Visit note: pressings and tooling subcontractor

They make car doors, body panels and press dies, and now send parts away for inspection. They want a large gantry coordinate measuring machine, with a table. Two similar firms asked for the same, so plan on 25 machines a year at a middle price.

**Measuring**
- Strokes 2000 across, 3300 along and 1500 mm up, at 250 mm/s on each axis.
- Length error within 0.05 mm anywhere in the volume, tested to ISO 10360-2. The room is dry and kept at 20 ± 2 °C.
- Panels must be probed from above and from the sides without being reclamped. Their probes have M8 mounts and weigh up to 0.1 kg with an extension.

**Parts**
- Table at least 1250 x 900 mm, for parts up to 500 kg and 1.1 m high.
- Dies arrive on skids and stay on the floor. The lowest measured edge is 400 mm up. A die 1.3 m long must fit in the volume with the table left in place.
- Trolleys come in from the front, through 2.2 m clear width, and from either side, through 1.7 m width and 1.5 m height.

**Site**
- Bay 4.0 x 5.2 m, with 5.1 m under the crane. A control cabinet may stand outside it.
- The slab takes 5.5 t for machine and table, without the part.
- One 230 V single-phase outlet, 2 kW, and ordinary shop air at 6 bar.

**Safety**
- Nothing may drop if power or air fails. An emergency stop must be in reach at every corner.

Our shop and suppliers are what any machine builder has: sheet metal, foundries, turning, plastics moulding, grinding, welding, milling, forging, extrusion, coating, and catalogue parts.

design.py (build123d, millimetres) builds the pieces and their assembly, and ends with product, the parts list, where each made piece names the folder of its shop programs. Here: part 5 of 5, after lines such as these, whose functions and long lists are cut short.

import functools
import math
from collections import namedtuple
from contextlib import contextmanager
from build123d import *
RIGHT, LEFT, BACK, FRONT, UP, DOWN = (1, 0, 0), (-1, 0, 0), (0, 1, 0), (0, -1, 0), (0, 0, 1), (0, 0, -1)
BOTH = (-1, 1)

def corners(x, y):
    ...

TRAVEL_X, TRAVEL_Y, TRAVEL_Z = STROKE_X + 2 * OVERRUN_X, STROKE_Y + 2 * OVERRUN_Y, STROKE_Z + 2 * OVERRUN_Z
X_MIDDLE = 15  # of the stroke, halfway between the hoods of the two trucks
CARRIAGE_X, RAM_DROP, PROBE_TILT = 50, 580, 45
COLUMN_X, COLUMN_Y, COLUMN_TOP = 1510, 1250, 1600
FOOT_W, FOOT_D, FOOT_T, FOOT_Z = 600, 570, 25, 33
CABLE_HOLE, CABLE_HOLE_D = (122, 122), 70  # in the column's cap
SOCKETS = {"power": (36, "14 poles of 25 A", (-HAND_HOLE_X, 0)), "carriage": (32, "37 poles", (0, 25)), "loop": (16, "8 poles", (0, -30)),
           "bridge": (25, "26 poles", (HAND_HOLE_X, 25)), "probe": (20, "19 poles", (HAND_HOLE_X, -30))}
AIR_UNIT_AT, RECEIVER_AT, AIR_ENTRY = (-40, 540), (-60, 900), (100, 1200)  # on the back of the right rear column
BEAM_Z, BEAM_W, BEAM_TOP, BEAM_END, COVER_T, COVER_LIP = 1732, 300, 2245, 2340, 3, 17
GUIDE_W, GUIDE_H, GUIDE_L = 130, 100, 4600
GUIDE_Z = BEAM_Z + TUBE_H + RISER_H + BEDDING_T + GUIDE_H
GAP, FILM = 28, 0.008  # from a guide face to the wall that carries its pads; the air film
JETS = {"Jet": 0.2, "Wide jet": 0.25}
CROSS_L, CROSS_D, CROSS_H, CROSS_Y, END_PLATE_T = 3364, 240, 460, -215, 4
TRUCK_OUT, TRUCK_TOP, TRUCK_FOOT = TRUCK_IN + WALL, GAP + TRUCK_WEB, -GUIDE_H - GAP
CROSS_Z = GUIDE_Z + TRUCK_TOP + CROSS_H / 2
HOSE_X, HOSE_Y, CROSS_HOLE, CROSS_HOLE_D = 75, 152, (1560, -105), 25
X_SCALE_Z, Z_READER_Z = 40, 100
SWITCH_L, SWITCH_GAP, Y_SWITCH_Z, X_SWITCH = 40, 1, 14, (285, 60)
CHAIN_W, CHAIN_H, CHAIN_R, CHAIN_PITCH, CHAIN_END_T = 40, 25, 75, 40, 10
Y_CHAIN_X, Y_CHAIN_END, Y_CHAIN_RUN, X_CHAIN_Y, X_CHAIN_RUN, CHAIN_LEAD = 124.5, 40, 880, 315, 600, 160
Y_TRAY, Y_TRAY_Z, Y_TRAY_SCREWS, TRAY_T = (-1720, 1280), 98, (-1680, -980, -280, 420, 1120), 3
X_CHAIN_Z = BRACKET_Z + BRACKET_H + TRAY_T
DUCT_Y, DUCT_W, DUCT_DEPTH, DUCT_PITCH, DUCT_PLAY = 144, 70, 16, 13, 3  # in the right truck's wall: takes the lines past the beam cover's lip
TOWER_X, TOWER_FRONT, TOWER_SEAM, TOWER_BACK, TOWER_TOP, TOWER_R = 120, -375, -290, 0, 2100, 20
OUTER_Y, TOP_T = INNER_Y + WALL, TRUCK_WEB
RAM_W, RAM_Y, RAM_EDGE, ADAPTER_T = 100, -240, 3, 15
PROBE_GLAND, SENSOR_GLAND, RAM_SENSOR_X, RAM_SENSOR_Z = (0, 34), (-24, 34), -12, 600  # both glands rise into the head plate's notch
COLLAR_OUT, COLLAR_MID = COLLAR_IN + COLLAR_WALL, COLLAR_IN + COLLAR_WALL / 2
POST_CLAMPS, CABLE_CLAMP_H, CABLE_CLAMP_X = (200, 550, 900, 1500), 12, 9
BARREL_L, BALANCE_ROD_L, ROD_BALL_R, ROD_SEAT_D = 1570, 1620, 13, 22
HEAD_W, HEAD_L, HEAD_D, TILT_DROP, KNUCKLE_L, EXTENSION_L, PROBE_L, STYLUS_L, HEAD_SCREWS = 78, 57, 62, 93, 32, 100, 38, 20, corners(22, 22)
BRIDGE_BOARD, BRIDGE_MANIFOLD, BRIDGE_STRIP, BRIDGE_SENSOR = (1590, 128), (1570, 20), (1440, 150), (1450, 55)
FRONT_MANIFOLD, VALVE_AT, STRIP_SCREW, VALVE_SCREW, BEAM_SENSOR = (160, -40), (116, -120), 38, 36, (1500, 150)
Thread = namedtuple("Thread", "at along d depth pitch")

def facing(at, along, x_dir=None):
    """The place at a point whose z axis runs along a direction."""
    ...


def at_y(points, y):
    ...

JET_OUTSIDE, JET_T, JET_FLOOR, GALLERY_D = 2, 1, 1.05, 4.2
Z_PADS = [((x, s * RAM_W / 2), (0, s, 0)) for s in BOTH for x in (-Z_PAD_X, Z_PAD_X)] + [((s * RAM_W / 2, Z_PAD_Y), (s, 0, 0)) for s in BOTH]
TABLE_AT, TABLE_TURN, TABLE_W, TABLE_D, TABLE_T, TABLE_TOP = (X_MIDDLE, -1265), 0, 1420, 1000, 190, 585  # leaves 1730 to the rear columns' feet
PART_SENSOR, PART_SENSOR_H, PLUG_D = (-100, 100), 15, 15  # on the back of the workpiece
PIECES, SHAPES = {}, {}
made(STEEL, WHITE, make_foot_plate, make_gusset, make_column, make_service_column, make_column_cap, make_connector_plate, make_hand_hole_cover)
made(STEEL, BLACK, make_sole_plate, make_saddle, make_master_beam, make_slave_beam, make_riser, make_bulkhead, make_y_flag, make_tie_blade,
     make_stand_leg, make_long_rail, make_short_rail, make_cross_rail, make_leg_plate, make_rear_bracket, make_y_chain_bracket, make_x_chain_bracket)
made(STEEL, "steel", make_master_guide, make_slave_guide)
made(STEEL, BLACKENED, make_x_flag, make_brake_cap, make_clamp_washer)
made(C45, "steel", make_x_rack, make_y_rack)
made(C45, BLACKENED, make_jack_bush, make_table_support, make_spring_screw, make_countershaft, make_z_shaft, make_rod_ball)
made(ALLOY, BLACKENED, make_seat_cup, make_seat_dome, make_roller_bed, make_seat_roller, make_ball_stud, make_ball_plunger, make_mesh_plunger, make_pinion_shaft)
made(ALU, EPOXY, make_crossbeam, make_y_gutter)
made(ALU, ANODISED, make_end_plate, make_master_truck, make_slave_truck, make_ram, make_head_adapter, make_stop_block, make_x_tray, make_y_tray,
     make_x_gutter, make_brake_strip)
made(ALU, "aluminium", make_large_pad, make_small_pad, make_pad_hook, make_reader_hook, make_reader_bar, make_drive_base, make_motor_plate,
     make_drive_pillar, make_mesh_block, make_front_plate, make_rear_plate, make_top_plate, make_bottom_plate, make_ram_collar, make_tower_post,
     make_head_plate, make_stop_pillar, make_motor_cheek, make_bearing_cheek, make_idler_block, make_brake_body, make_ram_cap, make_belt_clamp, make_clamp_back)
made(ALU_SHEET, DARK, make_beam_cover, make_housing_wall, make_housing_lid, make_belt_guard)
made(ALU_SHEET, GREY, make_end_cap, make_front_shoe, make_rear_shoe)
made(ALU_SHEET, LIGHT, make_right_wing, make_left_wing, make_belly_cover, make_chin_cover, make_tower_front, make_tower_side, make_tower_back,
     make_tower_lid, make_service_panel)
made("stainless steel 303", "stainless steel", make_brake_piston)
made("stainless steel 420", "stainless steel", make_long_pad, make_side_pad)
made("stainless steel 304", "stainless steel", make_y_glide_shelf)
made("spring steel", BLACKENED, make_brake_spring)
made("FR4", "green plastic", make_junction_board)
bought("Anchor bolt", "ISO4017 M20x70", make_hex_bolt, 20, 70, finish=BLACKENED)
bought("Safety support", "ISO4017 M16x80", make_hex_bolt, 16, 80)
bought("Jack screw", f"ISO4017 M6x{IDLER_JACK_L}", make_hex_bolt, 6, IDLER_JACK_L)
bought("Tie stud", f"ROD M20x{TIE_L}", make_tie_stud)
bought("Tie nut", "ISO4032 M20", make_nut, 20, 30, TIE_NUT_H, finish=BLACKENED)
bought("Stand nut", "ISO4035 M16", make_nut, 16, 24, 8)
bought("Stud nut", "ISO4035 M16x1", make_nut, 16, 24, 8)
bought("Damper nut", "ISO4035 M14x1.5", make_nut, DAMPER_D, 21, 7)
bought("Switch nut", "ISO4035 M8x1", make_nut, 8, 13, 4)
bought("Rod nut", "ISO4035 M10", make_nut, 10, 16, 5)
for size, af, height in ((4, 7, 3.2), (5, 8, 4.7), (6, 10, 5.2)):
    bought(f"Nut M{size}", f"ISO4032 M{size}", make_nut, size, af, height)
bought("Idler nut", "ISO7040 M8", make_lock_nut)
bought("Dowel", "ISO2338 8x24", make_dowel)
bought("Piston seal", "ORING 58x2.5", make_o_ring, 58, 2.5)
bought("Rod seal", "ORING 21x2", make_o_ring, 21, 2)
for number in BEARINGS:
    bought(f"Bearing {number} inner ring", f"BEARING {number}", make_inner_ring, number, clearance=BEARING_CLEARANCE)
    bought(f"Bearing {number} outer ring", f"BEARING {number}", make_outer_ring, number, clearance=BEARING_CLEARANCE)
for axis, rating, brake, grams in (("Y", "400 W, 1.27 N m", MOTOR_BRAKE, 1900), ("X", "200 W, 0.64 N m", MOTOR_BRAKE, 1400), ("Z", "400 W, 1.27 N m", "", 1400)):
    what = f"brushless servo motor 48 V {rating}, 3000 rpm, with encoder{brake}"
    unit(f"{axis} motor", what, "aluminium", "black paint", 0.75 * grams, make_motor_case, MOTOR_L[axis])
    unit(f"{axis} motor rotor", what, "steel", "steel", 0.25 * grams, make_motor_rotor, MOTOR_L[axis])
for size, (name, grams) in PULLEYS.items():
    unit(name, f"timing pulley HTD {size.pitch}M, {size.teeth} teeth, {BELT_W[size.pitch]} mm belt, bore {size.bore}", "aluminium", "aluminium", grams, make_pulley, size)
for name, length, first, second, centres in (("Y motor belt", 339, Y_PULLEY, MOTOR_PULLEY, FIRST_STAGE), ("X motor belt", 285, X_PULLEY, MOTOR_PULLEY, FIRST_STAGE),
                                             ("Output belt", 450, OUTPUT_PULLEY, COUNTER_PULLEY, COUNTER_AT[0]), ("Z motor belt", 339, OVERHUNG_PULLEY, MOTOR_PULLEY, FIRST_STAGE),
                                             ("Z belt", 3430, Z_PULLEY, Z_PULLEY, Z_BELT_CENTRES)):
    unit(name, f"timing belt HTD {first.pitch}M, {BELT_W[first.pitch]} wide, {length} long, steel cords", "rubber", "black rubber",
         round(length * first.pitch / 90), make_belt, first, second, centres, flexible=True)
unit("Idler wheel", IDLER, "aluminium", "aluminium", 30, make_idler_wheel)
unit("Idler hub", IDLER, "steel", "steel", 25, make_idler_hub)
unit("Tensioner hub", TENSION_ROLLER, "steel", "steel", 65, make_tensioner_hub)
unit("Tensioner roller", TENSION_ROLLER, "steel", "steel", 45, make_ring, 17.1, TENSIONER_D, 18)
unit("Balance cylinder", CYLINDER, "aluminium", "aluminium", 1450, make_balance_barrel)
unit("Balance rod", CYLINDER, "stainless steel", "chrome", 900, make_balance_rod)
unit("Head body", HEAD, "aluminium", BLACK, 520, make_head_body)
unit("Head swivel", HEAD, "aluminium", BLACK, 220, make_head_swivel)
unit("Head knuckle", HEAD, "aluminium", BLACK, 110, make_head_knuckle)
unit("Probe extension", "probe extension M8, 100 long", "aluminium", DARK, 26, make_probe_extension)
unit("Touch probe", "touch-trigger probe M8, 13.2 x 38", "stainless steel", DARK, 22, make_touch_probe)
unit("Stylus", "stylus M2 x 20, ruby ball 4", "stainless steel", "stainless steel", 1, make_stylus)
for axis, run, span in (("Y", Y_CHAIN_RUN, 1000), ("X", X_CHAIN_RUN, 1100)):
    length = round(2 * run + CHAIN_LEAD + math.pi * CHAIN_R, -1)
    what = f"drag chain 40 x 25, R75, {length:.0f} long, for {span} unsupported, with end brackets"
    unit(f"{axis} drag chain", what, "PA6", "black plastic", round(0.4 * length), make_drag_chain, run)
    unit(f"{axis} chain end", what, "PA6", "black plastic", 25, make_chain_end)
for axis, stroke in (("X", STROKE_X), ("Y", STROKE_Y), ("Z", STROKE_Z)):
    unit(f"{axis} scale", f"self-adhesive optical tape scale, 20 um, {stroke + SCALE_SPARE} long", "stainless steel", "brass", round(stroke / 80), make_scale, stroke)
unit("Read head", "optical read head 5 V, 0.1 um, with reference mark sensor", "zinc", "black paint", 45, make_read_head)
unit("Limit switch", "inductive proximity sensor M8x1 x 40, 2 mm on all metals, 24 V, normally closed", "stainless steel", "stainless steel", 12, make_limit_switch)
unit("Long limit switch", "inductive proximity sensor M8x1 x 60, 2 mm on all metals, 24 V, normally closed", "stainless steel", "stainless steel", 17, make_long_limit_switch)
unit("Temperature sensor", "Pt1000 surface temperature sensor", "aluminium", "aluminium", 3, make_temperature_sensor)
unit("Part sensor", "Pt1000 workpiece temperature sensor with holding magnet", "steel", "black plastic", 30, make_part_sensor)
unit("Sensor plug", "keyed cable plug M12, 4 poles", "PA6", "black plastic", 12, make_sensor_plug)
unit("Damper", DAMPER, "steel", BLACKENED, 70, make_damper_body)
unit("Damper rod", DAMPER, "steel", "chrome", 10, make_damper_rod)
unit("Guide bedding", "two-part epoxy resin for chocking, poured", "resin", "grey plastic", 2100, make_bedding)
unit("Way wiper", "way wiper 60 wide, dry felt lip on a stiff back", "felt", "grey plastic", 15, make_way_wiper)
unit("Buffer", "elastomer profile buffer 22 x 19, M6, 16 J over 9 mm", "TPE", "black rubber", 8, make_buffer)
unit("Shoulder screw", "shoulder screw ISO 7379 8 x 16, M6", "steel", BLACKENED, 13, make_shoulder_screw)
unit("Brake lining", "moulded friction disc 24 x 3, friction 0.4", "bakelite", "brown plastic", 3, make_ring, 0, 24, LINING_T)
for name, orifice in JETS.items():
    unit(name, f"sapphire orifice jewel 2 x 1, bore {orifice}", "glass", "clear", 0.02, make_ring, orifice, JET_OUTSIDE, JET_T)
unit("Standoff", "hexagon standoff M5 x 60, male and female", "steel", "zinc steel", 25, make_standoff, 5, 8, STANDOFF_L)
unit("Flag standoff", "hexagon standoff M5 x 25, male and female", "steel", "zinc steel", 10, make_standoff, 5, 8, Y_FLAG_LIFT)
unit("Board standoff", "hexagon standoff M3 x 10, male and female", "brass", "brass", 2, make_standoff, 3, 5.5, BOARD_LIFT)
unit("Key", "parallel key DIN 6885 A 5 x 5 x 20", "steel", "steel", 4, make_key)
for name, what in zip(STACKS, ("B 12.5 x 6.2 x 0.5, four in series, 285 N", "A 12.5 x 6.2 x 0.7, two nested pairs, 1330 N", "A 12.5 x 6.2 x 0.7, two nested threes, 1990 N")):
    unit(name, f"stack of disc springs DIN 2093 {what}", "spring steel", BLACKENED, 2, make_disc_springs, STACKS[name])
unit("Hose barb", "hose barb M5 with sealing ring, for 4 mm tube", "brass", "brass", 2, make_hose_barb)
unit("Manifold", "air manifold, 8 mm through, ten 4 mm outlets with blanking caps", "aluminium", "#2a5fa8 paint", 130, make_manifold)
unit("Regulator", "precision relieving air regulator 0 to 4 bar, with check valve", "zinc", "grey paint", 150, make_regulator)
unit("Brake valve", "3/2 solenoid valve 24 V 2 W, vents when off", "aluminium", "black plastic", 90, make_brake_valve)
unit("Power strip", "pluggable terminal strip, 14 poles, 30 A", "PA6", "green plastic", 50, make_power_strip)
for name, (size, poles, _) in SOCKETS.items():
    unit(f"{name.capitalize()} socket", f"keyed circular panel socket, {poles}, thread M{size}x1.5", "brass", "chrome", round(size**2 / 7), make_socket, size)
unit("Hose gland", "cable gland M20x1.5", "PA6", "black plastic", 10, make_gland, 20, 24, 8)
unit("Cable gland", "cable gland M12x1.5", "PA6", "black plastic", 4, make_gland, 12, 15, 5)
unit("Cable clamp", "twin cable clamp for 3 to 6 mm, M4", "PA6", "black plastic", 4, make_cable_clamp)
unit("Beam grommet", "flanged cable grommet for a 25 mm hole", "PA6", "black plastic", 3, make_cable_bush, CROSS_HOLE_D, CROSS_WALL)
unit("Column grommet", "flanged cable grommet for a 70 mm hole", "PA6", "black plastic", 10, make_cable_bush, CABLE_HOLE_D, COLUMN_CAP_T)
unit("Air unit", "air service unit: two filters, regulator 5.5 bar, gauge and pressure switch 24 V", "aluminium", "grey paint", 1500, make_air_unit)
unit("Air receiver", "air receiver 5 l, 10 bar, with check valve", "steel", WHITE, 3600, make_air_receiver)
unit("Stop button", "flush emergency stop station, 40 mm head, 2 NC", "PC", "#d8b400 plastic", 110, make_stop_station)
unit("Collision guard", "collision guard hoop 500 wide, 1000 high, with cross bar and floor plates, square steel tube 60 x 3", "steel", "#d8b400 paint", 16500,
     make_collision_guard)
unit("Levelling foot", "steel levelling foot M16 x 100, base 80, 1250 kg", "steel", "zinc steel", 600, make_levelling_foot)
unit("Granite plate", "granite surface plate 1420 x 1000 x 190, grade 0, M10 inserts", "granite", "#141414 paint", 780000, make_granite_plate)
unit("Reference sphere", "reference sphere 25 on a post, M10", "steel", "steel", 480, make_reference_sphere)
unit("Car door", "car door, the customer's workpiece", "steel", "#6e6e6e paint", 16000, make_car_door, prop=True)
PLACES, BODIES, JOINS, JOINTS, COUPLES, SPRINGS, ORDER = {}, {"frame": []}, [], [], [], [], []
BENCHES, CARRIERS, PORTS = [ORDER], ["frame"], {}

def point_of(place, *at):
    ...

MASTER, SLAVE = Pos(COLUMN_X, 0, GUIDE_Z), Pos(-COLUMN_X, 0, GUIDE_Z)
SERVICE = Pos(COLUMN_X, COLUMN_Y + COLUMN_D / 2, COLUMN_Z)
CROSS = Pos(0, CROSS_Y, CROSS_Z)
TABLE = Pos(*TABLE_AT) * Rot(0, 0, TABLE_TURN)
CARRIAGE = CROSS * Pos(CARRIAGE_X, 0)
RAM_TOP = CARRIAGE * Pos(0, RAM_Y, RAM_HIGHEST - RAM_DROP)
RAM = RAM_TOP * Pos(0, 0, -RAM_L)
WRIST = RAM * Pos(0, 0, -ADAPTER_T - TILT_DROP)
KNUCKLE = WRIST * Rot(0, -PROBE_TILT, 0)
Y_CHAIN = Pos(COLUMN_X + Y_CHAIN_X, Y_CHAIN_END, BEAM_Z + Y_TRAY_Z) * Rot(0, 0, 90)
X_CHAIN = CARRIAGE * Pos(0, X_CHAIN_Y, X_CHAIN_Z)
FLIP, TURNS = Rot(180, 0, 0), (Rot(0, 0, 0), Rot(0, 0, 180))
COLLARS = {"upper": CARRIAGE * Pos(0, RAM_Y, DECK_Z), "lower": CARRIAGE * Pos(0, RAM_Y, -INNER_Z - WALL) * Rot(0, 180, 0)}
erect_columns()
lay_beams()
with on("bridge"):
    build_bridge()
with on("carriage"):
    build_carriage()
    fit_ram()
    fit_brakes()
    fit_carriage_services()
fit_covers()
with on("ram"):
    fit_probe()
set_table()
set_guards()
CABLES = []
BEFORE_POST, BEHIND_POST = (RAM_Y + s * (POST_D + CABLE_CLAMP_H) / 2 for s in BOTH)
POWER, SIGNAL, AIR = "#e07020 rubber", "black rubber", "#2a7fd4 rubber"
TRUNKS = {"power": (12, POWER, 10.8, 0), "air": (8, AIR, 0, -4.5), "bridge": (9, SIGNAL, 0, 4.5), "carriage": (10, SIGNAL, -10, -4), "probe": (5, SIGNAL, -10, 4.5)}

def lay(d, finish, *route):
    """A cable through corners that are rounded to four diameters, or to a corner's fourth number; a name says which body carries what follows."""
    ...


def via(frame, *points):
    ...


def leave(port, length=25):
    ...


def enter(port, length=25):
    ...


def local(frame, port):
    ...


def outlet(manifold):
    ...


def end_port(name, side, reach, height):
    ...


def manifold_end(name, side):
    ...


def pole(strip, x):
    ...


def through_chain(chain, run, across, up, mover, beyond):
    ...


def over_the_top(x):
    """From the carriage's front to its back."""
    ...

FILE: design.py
def lay_trunks():
    tank, (unit_x, unit_z), (entry_x, entry_z) = SERVICE * Pos(RECEIVER_AT[0], 78, RECEIVER_AT[1]), AIR_UNIT_AT, AIR_ENTRY
    lay(8, AIR, "frame", *via(SERVICE, (unit_x + 95, 45, unit_z), (entry_x, 45, unit_z), (entry_x, 78, unit_z + 140)), *enter(tank * FLIP * Pos(0, 0, 185), 55))
    starts = {name: leave(f"{name} socket {COLUMN_X} {COLUMN_Y}", 160) for name in SOCKETS}  # with slack to draw the plate out
    starts["air"] = [*leave(tank * Pos(0, 0, 185), 115), *via(SERVICE, (entry_x, 78, entry_z), (entry_x, -65, entry_z))]
    ends = {"power": [*via(CROSS, (1580, 300, 150)), *enter(pole("bridge", -20), 90)], "bridge": enter("bridge trunk", 150),
            "air": [*via(CROSS, (1668, 260, 20)), *enter(manifold_end("bridge", -1), 38)]}
    onward = {"power": [*leave(pole("bridge", 20), 100), *via(CROSS, (1500, 326, 60))], "air": [*leave(manifold_end("bridge", 1), 40), *via(CROSS, (1480, 315, 60))]}
    loop_top, loop_low = 1300, 975
    last = {"power": [*via(CARRIAGE, (45, 226, 96)), *enter(pole("carriage", 20), 35)],
            "air": [*via(CARRIAGE, (58, 205, 101)), *enter(manifold_end("carriage", 1), 80)],
            "carriage": [*via(CARRIAGE, (84, 222, 101)), *enter("carriage trunk", 37)],
            "probe": [*via(CARRIAGE, (97, 205, 92), (97, 205, 200)), *over_the_top(-150)[::-1],
                      *via(CARRIAGE, (CABLE_CLAMP_X - COLLAR_MID, BEHIND_POST, 375), (CABLE_CLAMP_X - COLLAR_MID, BEHIND_POST, loop_top),
                           (-90, -70, loop_top), (-90, -70, loop_low, 45), (-42, -150, loop_low, 45)), "ram",
                      *via(RAM_TOP, (-42, 90, 60), (*PROBE_GLAND, 60), (*PROBE_GLAND, -BARREL_L - 100)), *via(RAM, (0, 0, 200), (0, 0, 6 - ADAPTER_T))]}
    for k, (name, (d, finish, across, up)) in enumerate(TRUNKS.items()):
        x, y, rise = COLUMN_X + Y_CHAIN_X - across, COLUMN_Y + CABLE_HOLE[1] + up, DUCT_Y + DUCT_PITCH * (2 - k)
        height = {"power": 2650, "air": 2520, "bridge": 2600}.get(name, CROSS_Z + X_CHAIN_Z + CHAIN_H / 2 + up)
        route = ["frame", *starts[name], (x, y, COLUMN_TOP - 150), (x, y, BEAM_Z + Y_TRAY_Z + CHAIN_H / 2 + up),
                 *through_chain(Y_CHAIN, Y_CHAIN_RUN, across, up, "bridge", rise - Y_CHAIN_END),
                 *via(MASTER, *[(TRUCK_OUT - DUCT_PLAY - d / 2, rise, z) for z in (TRUCK_FOOT - 20, height - GUIDE_Z)])]
        if name in ends:
            lay(d, finish, *route, *ends[name])
            route = ["bridge", *onward.get(name, [])]
        if name in last:
            lay(d, finish, *route, *via(X_CHAIN, (1440, across, CHAIN_H / 2 + up)),
                *through_chain(X_CHAIN, X_CHAIN_RUN, across, up, "carriage", 45 + 13 * k), *last[name])
    beside_clamps = 2 * CABLE_CLAMP_X - COLLAR_MID  # the ram sensor's lead is tied along the probe cable
    lay(3, SIGNAL, "ram", *leave(end_port("ram temperature", 1, 18, 2.5)), *via(RAM_TOP, (*SENSOR_GLAND, -BARREL_L), (*SENSOR_GLAND, 60), (-48, 86, 60)), "carriage",
        *via(CARRIAGE, (-48, -154, loop_low, 45), (-96, -74, loop_low, 45), (-96, -74, loop_top + 6), (beside_clamps, BEHIND_POST, loop_top + 6), (beside_clamps, BEHIND_POST, 368)),
        *over_the_top(-156), *via(CARRIAGE, (-156, 210, 20)), *enter("carriage sensor"))


def lay_stop_loop():
    """The loop sockets also take the pressure switch and the beams' sensors."""
    lay(5, SIGNAL, "frame", *leave(SERVICE * facing(at_y([AIR_UNIT_AT], 0)[0], FRONT), 50), *enter(f"loop socket {COLUMN_X} {COLUMN_Y}", 160))
    for x, y in corners(COLUMN_X, COLUMN_Y):
        for s in BOTH:
            lay(5, SIGNAL, "frame", *leave(f"stop button {x} {y} {s}", 120), *enter(f"loop socket {x} {y}", 160))
    for s in BOTH:
        hole = (s * COLUMN_X + CABLE_HOLE[0], COLUMN_Y + CABLE_HOLE[1] + 22)
        lay(3, SIGNAL, "frame", *leave(end_port(f"beam temperature {s}", 1, 18, 2.5)), (*hole, BEAM_Z + BEAM_SENSOR[1]), (*hole, 500),
            *enter(f"loop socket {s * COLUMN_X} {COLUMN_Y}", 160))


def lay_part_sensor():
    x, edge = PART_SENSOR[0], TABLE_D / 2 + 20
    lay(3, SIGNAL, "frame", *leave("part temperature"), *via(TABLE, (x, 0, TABLE_TOP + 2), (x, edge, TABLE_TOP + 2)), *enter("sensor plug", 80))


def lay_bridge():
    for name in [n for n in PORTS if n.startswith("master")]:
        x, y, z = local(MASTER, name)
        rise = HOSE_Y + math.copysign(5, y)
        if "lift" in name:
            route = [(-HOSE_X - 9, rise, z), (-HOSE_X - 9, rise, 308)]
        else:
            route = [(x, 0.93 * y, 23), (x, 0.8 * y, 13), (x, rise, 13), (x, rise, 308)]
        lay(4, AIR, "bridge", *leave(name, 15), *via(MASTER, *route), *outlet("bridge"))
    for name, s, finish, end in (("hold-down", 1, AIR, outlet("bridge")), ("right head", -1, SIGNAL, enter("bridge scale 1", 60))):
        z = local(MASTER, name)[2]
        lay(4, finish, "bridge", *leave(name), *via(MASTER, (s * 81, 100, z), (s * 81, HOSE_Y, z), (s * 81, HOSE_Y, 308)), *end)
    lay(6, POWER, "bridge", *leave("Y power", 45), *via(CROSS, (1553, 254, 150)), *enter(pole("bridge", 0), 50))
    lay(5, SIGNAL, "bridge", *leave("Y encoder", 30), *enter("bridge encoder 1", 110))
    lay(3, SIGNAL, "bridge", *leave(end_port("bridge temperature", 1, 18, 2.5), 20), *via(CROSS, (1412, 165, BRIDGE_SENSOR[1])), *enter("bridge sensor", 33))
    left = {"slave lift 0": (4, AIR, (0, -7), outlet("bridge")), "slave lift 1": (4, AIR, (0, 7), outlet("bridge")),
            "Y limit 0": (3, SIGNAL, (-7, -3), enter("bridge limit 1", 45)), "Y limit 1": (3, SIGNAL, (-7, 3), enter("bridge limit 2", 45)),
            "left head": (4, SIGNAL, (7, 0), enter("bridge scale 2", 45))}
    for name, (d, finish, (u, v), end) in left.items():
        (_, start, z), x, y = local(SLAVE, name), u, CROSS_Y + v
        beside = via(SLAVE, (-HOSE_X - 9 if finish == AIR else 62, CROSS_Y + math.copysign(100, start - CROSS_Y), z)) if z > 0 else []
        under = via(SLAVE, (80, -90, z), (80, y, z), (80, y, GAP / 2), (x, y, GAP / 2)) if z < 0 else via(SLAVE, (x, y, z))
        lay(d, finish, "bridge", *leave(name, 15), *beside, *under, *via(SLAVE, (x, y, 130 + u)),
            *via(CROSS, (CROSS_HOLE[0] + v, v, CROSS_HOLE[1] + u), (CROSS_HOLE[0] + v, 175, CROSS_HOLE[1] + u)), *end)

def lay_carriage():
    rear, front = OUTER_Y + 44, -OUTER_Y - 44
    for k, s in enumerate(BOTH):
        side = ("left", "right")[k]
        lay(4, AIR, "carriage", *leave(f"top {k}", 17), *via(CARRIAGE, (s * 143, -10, 315), (s * 150, rear, 315), (s * 150, rear, 20)), *outlet("carriage"))
        lay(4, AIR, "carriage", *leave(f"bottom {k}", 85), *via(CARRIAGE, (s * 215, 135, -110), (s * 215, rear, -110)), *outlet("carriage"))
        lay(4, AIR, "carriage", *leave(f"rear {k}", 70), *via(CARRIAGE, (s * 230, rear, 30)), *outlet("carriage"))
        lay(4, AIR, "carriage", *leave(f"front {k}", 70), *via(CARRIAGE, (s * 230, front, 30)), *outlet(side))
    for name, s, manifold in (("rear 2", 1, "carriage"), ("front 2", -1, "right")):
        lay(4, AIR, "carriage", *leave(name, 60), *via(CARRIAGE, (235, s * 132, -115), (235, s * rear, -115)), *outlet(manifold))
    for name in [f"{collar} {k}" for collar in COLLARS for k in range(len(Z_PADS))]:
        x, y, z = local(CARRIAGE, name)
        s, level = math.copysign(1, x), math.copysign(225, z)
        lay(4, AIR, "carriage", *via(CARRIAGE, (x, y, z), (x, y, level), (s * 90, y, level), (s * 150, front, level)), *outlet("right" if s > 0 else "left"))
    lay(8, AIR, "carriage", *leave(manifold_end("carriage", -1), 45), *via(CARRIAGE, (262, 208, -145)), *over_the_top(262)[::-1],
        *via(CARRIAGE, (262, -195, 110)), *enter(manifold_end("right", 1), 70))
    lay(8, AIR, "carriage", *leave(manifold_end("right", -1), 75), *via(CARRIAGE, (160, -235, -175), (70, -325, -185), (-70, -325, -185), (-160, -235, -175)),
        *enter(manifold_end("left", -1), 75))
    for valve, side, s in (("Regulator", "left", -1), ("Brake valve", "right", 1)):
        lay(4, AIR, "carriage", *leave(end_port(valve, -1, 30, 22), 35), *via(CARRIAGE, (s * 146, front, -185)), *outlet(side))
    up_post = [(-COLLAR_MID - CABLE_CLAMP_X, BEHIND_POST, z) for z in (385, 2090)]
    lay(6, AIR, "carriage", *leave(end_port("Regulator", 1, 30, 22), 28),
        *via(CARRIAGE, (-VALVE_AT[0], -272, -62), (-140, -272, -10), (-135, -262, 260), (-135, BEHIND_POST, 345), *up_post, (0, RAM_Y, 2090), (0, RAM_Y, 2067)))
    for name, s, reach in (("right brake", 1, 25), ("left brake", -1, 47)):
        port = PORTS["Brake valve"] * facing((30, -5 * s, 22), RIGHT)
        lay(4, AIR, "carriage", *leave(port), *via(CARRIAGE, (VALVE_AT[0] + 5 * s, local(CARRIAGE, name)[1] - reach, -65)), *enter(name, reach))
    lay(3, SIGNAL, "carriage", *leave(PORTS["Brake valve"] * Pos(0, 0, 62), 20), *via(CARRIAGE, (272, -250, -120)), *over_the_top(272), *via(CARRIAGE, (200, 210, 0)), *enter("carriage valve"))
    lay(6, POWER, "carriage", *leave(pole("carriage", 0), 28), *via(CARRIAGE, (-135, 219, 200), (-80, 205, 466)), *enter("X power", 60))
    lay(6, POWER, "carriage", *leave(pole("carriage", -20), 28), *via(CARRIAGE, (-160, 219, 200), (-60, 219, 505)), *enter("Z power", 38))
    lay(5, SIGNAL, "carriage", *leave("carriage encoder 1"), *via(CARRIAGE, (15, 210, 100), (15, 195, 492)), *enter("X encoder", 40))
    lay(5, SIGNAL, "carriage", *leave("carriage encoder 2"), *via(CARRIAGE, (25, 210, 100), (25, 210, 495)), *enter("Z encoder"))
    lay(4, SIGNAL, "carriage", *leave("X head", 185), *via(CARRIAGE, (207, 210, X_SCALE_Z)), *enter("carriage scale 1"))
    lay(4, SIGNAL, "carriage", *leave("Z head"), *via(CARRIAGE, (-80, -180, 53), (-262, -195, 53)), *over_the_top(-262), *via(CARRIAGE, (-200, 210, 20)), *enter("carriage scale 2"))
    clamped = [(COLLAR_MID + CABLE_CLAMP_X, BEFORE_POST, z) for z in (1890, 420)]
    down_post = [[(114, BEFORE_POST, 1940), *clamped, (120, BEFORE_POST, 360)], [(114, RAM_Y, 360)]]
    for k, s in enumerate(BOTH):
        lay(3, SIGNAL, "carriage", *leave(f"X limit {k}"), *via(CARRIAGE, (s * X_SWITCH[0], 210, 325), (s * 200, 210, 10)), *enter(f"carriage limit {k + 1}"))
        lay(3, SIGNAL, "carriage", *leave(f"Z limit {k}", 15), *via(CARRIAGE, *down_post[k]), *over_the_top(170 + 4 * s),
            *via(CARRIAGE, (170, 210, 20)), *enter(f"carriage limit {k + 3}"))


lay_trunks()
lay_stop_loop()
lay_part_sensor()
lay_bridge()
lay_carriage()


def copies(name):
    return [place * SHAPES[name]() for place in PLACES[name]]


def threads(name):
    """The threads of a made piece or a bought unit; those of standard parts are known by their names."""
    found = [f for f in SHAPES[name]().features if getattr(f, "pitch", 0) and "material" in PIECES[name]]
    listed = [{"male": isinstance(f, Thread), "d": f.d, "pitch": f.pitch, "from": f.at, "to": tuple(Vector(f.at) + Vector(f.along) * f.depth)} for f in found]
    return {"threads": listed} if listed else {}


if __name__ == "__main__":
    assembly = Compound(children=[
        *copies("Sole plate"),  # Sole plate
        *copies("Foot plate"),  # Foot plate
        *copies("Column"),  # Column
        *copies("Gusset"),  # Gusset
        *copies("Column cap"),  # Column cap
        *copies("Jack bush"),  # Jack bush
        *copies("Clamp washer"),  # Clamp washer
        *copies("Anchor bolt"),  # Anchor bolt
        *copies("Stop button"),  # Stop button
        *copies("Button screw M6x12"),  # Button screw M6x12
        *copies("Hand hole cover"),  # Hand hole cover
        *copies("Loop socket"),  # Loop socket
        *copies("Tie stud"),  # Tie stud
        *copies("Tie nut"),  # Tie nut
        *copies("Roller bed"),  # Roller bed
        *copies("Seat roller"),  # Seat roller
        *copies("Column grommet"),  # Column grommet
        *copies("Seat cup"),  # Seat cup
        *copies("Seat dome"),  # Seat dome
        *copies("Service column"),  # Service column
        *copies("Connector plate"),  # Connector plate
        *copies("Power socket"),  # Power socket
        *copies("Carriage socket"),  # Carriage socket
        *copies("Bridge socket"),  # Bridge socket
        *copies("Probe socket"),  # Probe socket
        *copies("Hose gland"),  # Hose gland
        *copies("Air unit"),  # Air unit
        *copies("Cap screw M6x16"),  # Cap screw M6x16
        *copies("Air receiver"),  # Air receiver
        *copies("Master beam"),  # Master beam
        *copies("Riser"),  # Riser
        *copies("Saddle"),  # Saddle
        *copies("Bulkhead"),  # Bulkhead
        *copies("Master guide"),  # Master guide
        *copies("Guide bedding"),  # Guide bedding
        *copies("Countersunk screw M8x80"),  # Countersunk screw M8x80
        *copies("Y scale"),  # Y scale
        *copies("Temperature sensor"),  # Temperature sensor
        *copies("Cap screw M4x12"),  # Cap screw M4x12
        *copies("Slave beam"),  # Slave beam
        *copies("Slave guide"),  # Slave guide
        *copies("Tie blade"),  # Tie blade
        *copies("Cap screw M8x16"),  # Cap screw M8x16
        *copies("Y gutter"),  # Y gutter
        *copies("Y rack"),  # Y rack
        *copies("Button screw M5x35"),  # Button screw M5x35
        *copies("Flag standoff"),  # Flag standoff
        *copies("Y flag"),  # Y flag
        *copies("Button screw M5x12"),  # Button screw M5x12
        *copies("Y tray"),  # Y tray
        *copies("Y drag chain"),  # Y drag chain
        *copies("Y chain end"),  # Y chain end
        *copies("Countersunk screw M4x10"),  # Countersunk screw M4x10
        *copies("Nut M4"),  # Nut M4
        *copies("Y glide shelf"),  # Y glide shelf
        *copies("Crossbeam"),  # Crossbeam
        *copies("Beam grommet"),  # Beam grommet
        *copies("Dowel"),  # Dowel
        *copies("Master truck"),  # Master truck
        *copies("Cap screw M10x50"),  # Cap screw M10x50
        *copies("Damper"),  # Damper
        *copies("Damper rod"),  # Damper rod
        *copies("Damper nut"),  # Damper nut
        *copies("Slave truck"),  # Slave truck
        *copies("Limit switch"),  # Limit switch
        *copies("Switch nut"),  # Switch nut
        *copies("End plate"),  # End plate
        *copies("X flag"),  # X flag
        *copies("Countersunk screw M5x20"),  # Countersunk screw M5x20
        *copies("X gutter"),  # X gutter
        *copies("X rack"),  # X rack
        *copies("X scale"),  # X scale
        *copies("Long pad"),  # Long pad
        *copies("Wide jet"),  # Wide jet
        *copies("Set screw M5x5"),  # Set screw M5x5
        *copies("Hose barb"),  # Hose barb
        *copies("Hex screw M6x40"),  # Hex screw M6x40
        *copies("Ball stud"),  # Ball stud
        *copies("Stud nut"),  # Stud nut
        *copies("Way wiper"),  # Way wiper
        *copies("Side pad"),  # Side pad
        *copies("Hex screw M6x35"),  # Hex screw M6x35
        *copies("Ball plunger"),  # Ball plunger
        *copies("Side disc springs"),  # Side disc springs
        *copies("Spring screw"),  # Spring screw
        *copies("Pad hook"),  # Pad hook
        *copies("Small pad"),  # Small pad
        *copies("Jet"),  # Jet
        *copies("Light disc springs"),  # Light disc springs
        *copies("Cap screw M6x30"),  # Cap screw M6x30
        *copies("Reader hook"),  # Reader hook
        *copies("Read head"),  # Read head
        *copies("Cap screw M3x25"),  # Cap screw M3x25
        *copies("Drive base"),  # Drive base
        *copies("Bearing 6002 outer ring"),  # Bearing 6002 outer ring
        *copies("Bearing 6002 inner ring"),  # Bearing 6002 inner ring
        *copies("Bearing 6001 outer ring"),  # Bearing 6001 outer ring
        *copies("Bearing 6001 inner ring"),  # Bearing 6001 inner ring
        *copies("Pinion shaft"),  # Pinion shaft
        *copies("Key"),  # Key
        *copies("Output pulley"),  # Output pulley
        *copies("Set screw M4x6"),  # Set screw M4x6
        *copies("Countershaft"),  # Countershaft
        *copies("Counter pulley"),  # Counter pulley
        *copies("Output belt"),  # Output belt
        *copies("Tensioner hub"),  # Tensioner hub
        *copies("Tensioner roller"),  # Tensioner roller
        *copies("Cap screw M6x50"),  # Cap screw M6x50
        *copies("Large pulley"),  # Large pulley
        *copies("Y motor belt"),  # Y motor belt
        *copies("Drive pillar"),  # Drive pillar
        *copies("Motor plate"),  # Motor plate
        *copies("Y motor"),  # Y motor
        *copies("Y motor rotor"),  # Y motor rotor
        *copies("Motor pulley"),  # Motor pulley
        *copies("Cap screw M5x20"),  # Cap screw M5x20
        *copies("Nut M5"),  # Nut M5
        *copies("Cap screw M6x80"),  # Cap screw M6x80
        *copies("Belt guard"),  # Belt guard
        *copies("Shoulder screw"),  # Shoulder screw
        *copies("Mesh block"),  # Mesh block
        *copies("Mesh plunger"),  # Mesh plunger
        *copies("Cap screw M5x40"),  # Cap screw M5x40
        *copies("Stop block"),  # Stop block
        *copies("Cap screw M8x60"),  # Cap screw M8x60
        *copies("Y chain bracket"),  # Y chain bracket
        *copies("Board standoff"),  # Board standoff
        *copies("Junction board"),  # Junction board
        *copies("Cap screw M3x6"),  # Cap screw M3x6
        *copies("Manifold"),  # Manifold
        *copies("Cap screw M4x25"),  # Cap screw M4x25
        *copies("Power strip"),  # Power strip
        *copies("Rear bracket"),  # Rear bracket
        *copies("Button screw M5x16"),  # Button screw M5x16
        *copies("Top plate"),  # Top plate
        *copies("Motor cheek"),  # Motor cheek
        *copies("Z motor"),  # Z motor
        *copies("Z motor rotor"),  # Z motor rotor
        *copies("Z shaft"),  # Z shaft
        *copies("Z belt pulley"),  # Z belt pulley
        *copies("Z motor belt"),  # Z motor belt
        *copies("Overhung pulley"),  # Overhung pulley
        *copies("Bearing cheek"),  # Bearing cheek
        *copies("Cap screw M6x40"),  # Cap screw M6x40
        *copies("Front plate"),  # Front plate
        *copies("Rear plate"),  # Rear plate
        *copies("Cap screw M8x45"),  # Cap screw M8x45
        *copies("Cap screw M3x30"),  # Cap screw M3x30
        *copies("Ram collar"),  # Ram collar
        *copies("Cap screw M6x55"),  # Cap screw M6x55
        *copies("Tower post"),  # Tower post
        *copies("Cap screw M8x100"),  # Cap screw M8x100
        *copies("Bottom plate"),  # Bottom plate
        *copies("Cap screw M8x40"),  # Cap screw M8x40
        *copies("Large pad"),  # Large pad
        *copies("Heavy disc springs"),  # Heavy disc springs
        *copies("Long limit switch"),  # Long limit switch
        *copies("Cable clamp"),  # Cable clamp
        *copies("Cap screw M4x20"),  # Cap screw M4x20
        *copies("Stop pillar"),  # Stop pillar
        *copies("Buffer"),  # Buffer
        *copies("Ram"),  # Ram
        *copies("Z scale"),  # Z scale
        *copies("Brake strip"),  # Brake strip
        *copies("Balance cylinder"),  # Balance cylinder
        *copies("Balance rod"),  # Balance rod
        *copies("Ram cap"),  # Ram cap
        *copies("Cable gland"),  # Cable gland
        *copies("Reader bar"),  # Reader bar
        *copies("Countersunk screw M3x10"),  # Countersunk screw M3x10
        *copies("Head plate"),  # Head plate
        *copies("Rod ball"),  # Rod ball
        *copies("Rod nut"),  # Rod nut
        *copies("Idler block"),  # Idler block
        *copies("Cap screw M5x50"),  # Cap screw M5x50
        *copies("Idler hub"),  # Idler hub
        *copies("Idler wheel"),  # Idler wheel
        *copies("Idler nut"),  # Idler nut
        *copies("Jack screw"),  # Jack screw
        *copies("Nut M6"),  # Nut M6
        *copies("Z belt"),  # Z belt
        *copies("Clamp back"),  # Clamp back
        *copies("Belt clamp"),  # Belt clamp
        *copies("Cap screw M4x16"),  # Cap screw M4x16
        *copies("Brake body"),  # Brake body
        *copies("Brake piston"),  # Brake piston
        *copies("Rod seal"),  # Rod seal
        *copies("Piston seal"),  # Piston seal
        *copies("Brake lining"),  # Brake lining
        *copies("Brake spring"),  # Brake spring
        *copies("Brake cap"),  # Brake cap
        *copies("Cap screw M6x90"),  # Cap screw M6x90
        *copies("Medium pulley"),  # Medium pulley
        *copies("X motor belt"),  # X motor belt
        *copies("X motor"),  # X motor
        *copies("X motor rotor"),  # X motor rotor
        *copies("Regulator"),  # Regulator
        *copies("Brake valve"),  # Brake valve
        *copies("Standoff"),  # Standoff
        *copies("Service panel"),  # Service panel
        *copies("X tray"),  # X tray
        *copies("Button screw M5x8"),  # Button screw M5x8
        *copies("X drag chain"),  # X drag chain
        *copies("X chain end"),  # X chain end
        *copies("X chain bracket"),  # X chain bracket
        *copies("Belly cover"),  # Belly cover
        *copies("Chin cover"),  # Chin cover
        *copies("Tower side"),  # Tower side
        *copies("Tower back"),  # Tower back
        *copies("Tower lid"),  # Tower lid
        *copies("Tower front"),  # Tower front
        *copies("Left wing"),  # Left wing
        *copies("Right wing"),  # Right wing
        *copies("Beam cover"),  # Beam cover
        *copies("End cap"),  # End cap
        *copies("Housing wall"),  # Housing wall
        *copies("Housing lid"),  # Housing lid
        *copies("Front shoe"),  # Front shoe
        *copies("Rear shoe"),  # Rear shoe
        *copies("Head body"),  # Head body
        *copies("Head swivel"),  # Head swivel
        *copies("Head knuckle"),  # Head knuckle
        *copies("Head adapter"),  # Head adapter
        *copies("Cap screw M6x25"),  # Cap screw M6x25
        *copies("Probe extension"),  # Probe extension
        *copies("Touch probe"),  # Touch probe
        *copies("Stylus"),  # Stylus
        *copies("Stand leg"),  # Stand leg
        *copies("Cross rail"),  # Cross rail
        *copies("Long rail"),  # Long rail
        *copies("Short rail"),  # Short rail
        *copies("Leg plate"),  # Leg plate
        *copies("Stand nut"),  # Stand nut
        *copies("Levelling foot"),  # Levelling foot
        *copies("Table support"),  # Table support
        *copies("Safety support"),  # Safety support
        *copies("Granite plate"),  # Granite plate
        *copies("Reference sphere"),  # Reference sphere
        *copies("Car door"),  # Car door
        *copies("Part sensor"),  # Part sensor
        *copies("Sensor plug"),  # Sensor plug
        *copies("Collision guard"),  # Collision guard
    ])

    product = {
        "name": "Gantry coordinate measuring machine 2000 x 3300 x 1500",
        "yearly": 25,
        "pieces": {name: {**PIECES[name], **threads(name)} for name in PLACES},
        "bodies": BODIES,
        "joins": JOINS,
        # Bridge and carriage are bolted up and squared before coating. Their dowel holes are then drilled and reamed 8 H7 through both
        # pieces, which are marked as a set.
        "tolerances": {"together": [[truck_name, "Crossbeam"] for truck_name in ("Master truck", "Slave truck")]
                       + [[deck, side] for deck in ("Top plate", "Bottom plate") for side in ("Front plate", "Rear plate")]},
        # The slides' ranges run until a damper or buffer is met. From 250 mm/s at rated force, Y stops in 33 and X in 16: short of it after a limit trip.
        "joints": [
            {"name": "Y", "type": "slide", "on": "frame", "moves": "bridge", "at": point_of(MASTER, 0, 0, -GUIDE_H / 2), "axis": BACK, "range": [-TRAVEL_Y / 2, TRAVEL_Y / 2]},
            {"name": "X", "type": "slide", "on": "bridge", "moves": "carriage", "at": point_of(CARRIAGE, 0, 0, 0), "axis": RIGHT,
             "range": [X_MIDDLE - CARRIAGE_X + s * TRAVEL_X / 2 for s in BOTH]},
            {"name": "Z", "type": "slide", "on": "carriage", "moves": "ram", "at": point_of(CARRIAGE, 0, RAM_Y, 0), "axis": UP, "range": [RAM_DROP - TRAVEL_Z, RAM_DROP]},
            {"name": "B", "type": "hinge", "on": "ram", "moves": "swivel", "at": point_of(WRIST, 0, 0, 0), "axis": UP, "range": [-180, 180]},
            {"name": "A", "type": "hinge", "on": "swivel", "moves": "probe", "at": point_of(WRIST, 0, 0, 0), "axis": FRONT, "range": [-115 - PROBE_TILT, 90 - PROBE_TILT]},
            *JOINTS],
        "couples": COUPLES,
        "springs": SPRINGS,
        # Y: 1.27 N m x 15 on a 40 mm pinion; X: 0.64 N m x 10; the amplifiers limit both to what the belts bear.
        # Z: 1.27 N m x 3.75 on a 32 mm pulley. The cylinder (725 mm2 at 3.1 bar) carries the ram's weight; if its hose fails, the motor does.
        # The Y and X motors have spring-applied brakes of their rated torque: without power the bridge stops in 17, the carriage in 14.
        # Z's brake is the pair on the ram, drawn lifted by air; the head's are its locking seats
        "drives": [
            {"joint": "Y", "by": ["Y motor-1", "Y motor rotor-1"], "rated": 500, "peak": 900, "speed": 250, "brake": True},
            {"joint": "X", "by": ["X motor-1", "X motor rotor-1"], "rated": 280, "peak": 600, "speed": 250, "brake": True},
            {"joint": "Z", "by": ["Z motor-1", "Z motor rotor-1"], "rated": 275, "peak": 400, "speed": 250, "brake": True},
            {"joint": "B", "by": ["Head body-1", "Head swivel-1"], "rated": 0.6, "peak": 0.6, "speed": 45, "brake": True},
            {"joint": "A", "by": ["Head swivel-1", "Head knuckle-1"], "rated": 0.6, "peak": 0.6, "speed": 45, "brake": True}],
        "tools": [{"on": "Stylus-1", "at": point_of(KNUCKLE, 0, 0, -KNUCKLE_L - EXTENSION_L - PROBE_L - STYLUS_L), "payload_kg": 0.1}],
        # The cabinet (controller, amplifiers, counters, head controller, safety relay, jog box) plugs into the sockets on the columns' backs.
        # 48 V, three amplifiers, Y 7, X 6 and Z 11 A, 15 A at the peak: power socket, power trunk, bridge strip (Y motor), carriage strip (X and Z motors).
        # The trunk has 14 cores of 1 mm2: nine phases, two pairs for the motor brakes (24 V 0.3 A each), and earth. Mains and its fuses stay in the cabinet.
        # 24 V 1 A: bridge socket (20 poles used), junction board 1; its 5 V 1 A rail feeds both Y read heads and the Y encoder; two Y limits, crossbeam sensor.
        # 24 V 1 A: carriage socket (25 poles used), junction board 2; X and Z read heads and encoders, four limits, ram sensor, brake valve 0.1 A.
        # At the boards, the two round signal trunks end in keyed 2 x 17 crimp housings.
        # 24 V 1 A from the head controller: probe socket, probe cable, tower loop, inside the ram to the head and its touch probe.
        # Stop loop, 24 V, two channels: the four loop sockets with their stop buttons, the pressure switch and the jog box's button, in series.
        # When it opens the amplifiers brake; after 0.3 s the safety relay cuts the 48 V, the motor brakes and the brake valve (stop category 1).
        # Pt1000 inputs of the controller: each beam's sensor through its rear column's loop socket, and the part sensor by its own plug.
        # Air, 5.5 bar: service unit, receiver, four manifolds, 31 pads, counterbalance regulator, brake valve.
        "cables": CABLES,
        "order": ORDER,
        "show": [
            {"move": {"Z": 350, "A": -45}, "seconds": 0.8},
            {"move": {"Y": -960, "X": -65}, "seconds": 1.4},
            {"move": {"Z": 80}, "seconds": 0.6},
            {"move": {"Z": 300}, "seconds": 0.5},
            {"move": {"X": 700, "B": 180, "A": 45}, "seconds": 1.2},
            {"move": {"Z": -530}, "seconds": 1},
            {"move": {"X": 605}, "seconds": 0.4},
            {"move": {"X": 700}, "seconds": 0.3},
            {"move": {"Z": 500}, "seconds": 1},
            {"move": {"X": -850, "Y": 1400, "B": 0}, "seconds": 2.2},
            {"move": {"X": 0, "Y": 0, "Z": 0, "A": 0}, "seconds": 1.4}],
        "carries": [{"on": ["Granite plate-1"], "newtons": 5000}],
        "stands": False,
        "mounted": [f"Sole plate-{k + 1}" for k in range(4)] + [f"Collision guard-{k + 1}" for k in range(2)],
        "spec": {"size": [2 * COLUMN_X + FOOT_W, 2 * BEAM_END, CROSS_Z + TOWER_TOP], "grams": 4385000, "volts": 48, "watts": 1050,
                 "flows": [{"of": "air", "bar": 5.5, "bore": JETS["Wide jet"], "in": point_of(PORTS["master lift 0"], 0, 0, -1),
                            "out": point_of(PLACES["Wide jet"][0], 0, 0, JET_T / 2)}]},
    }
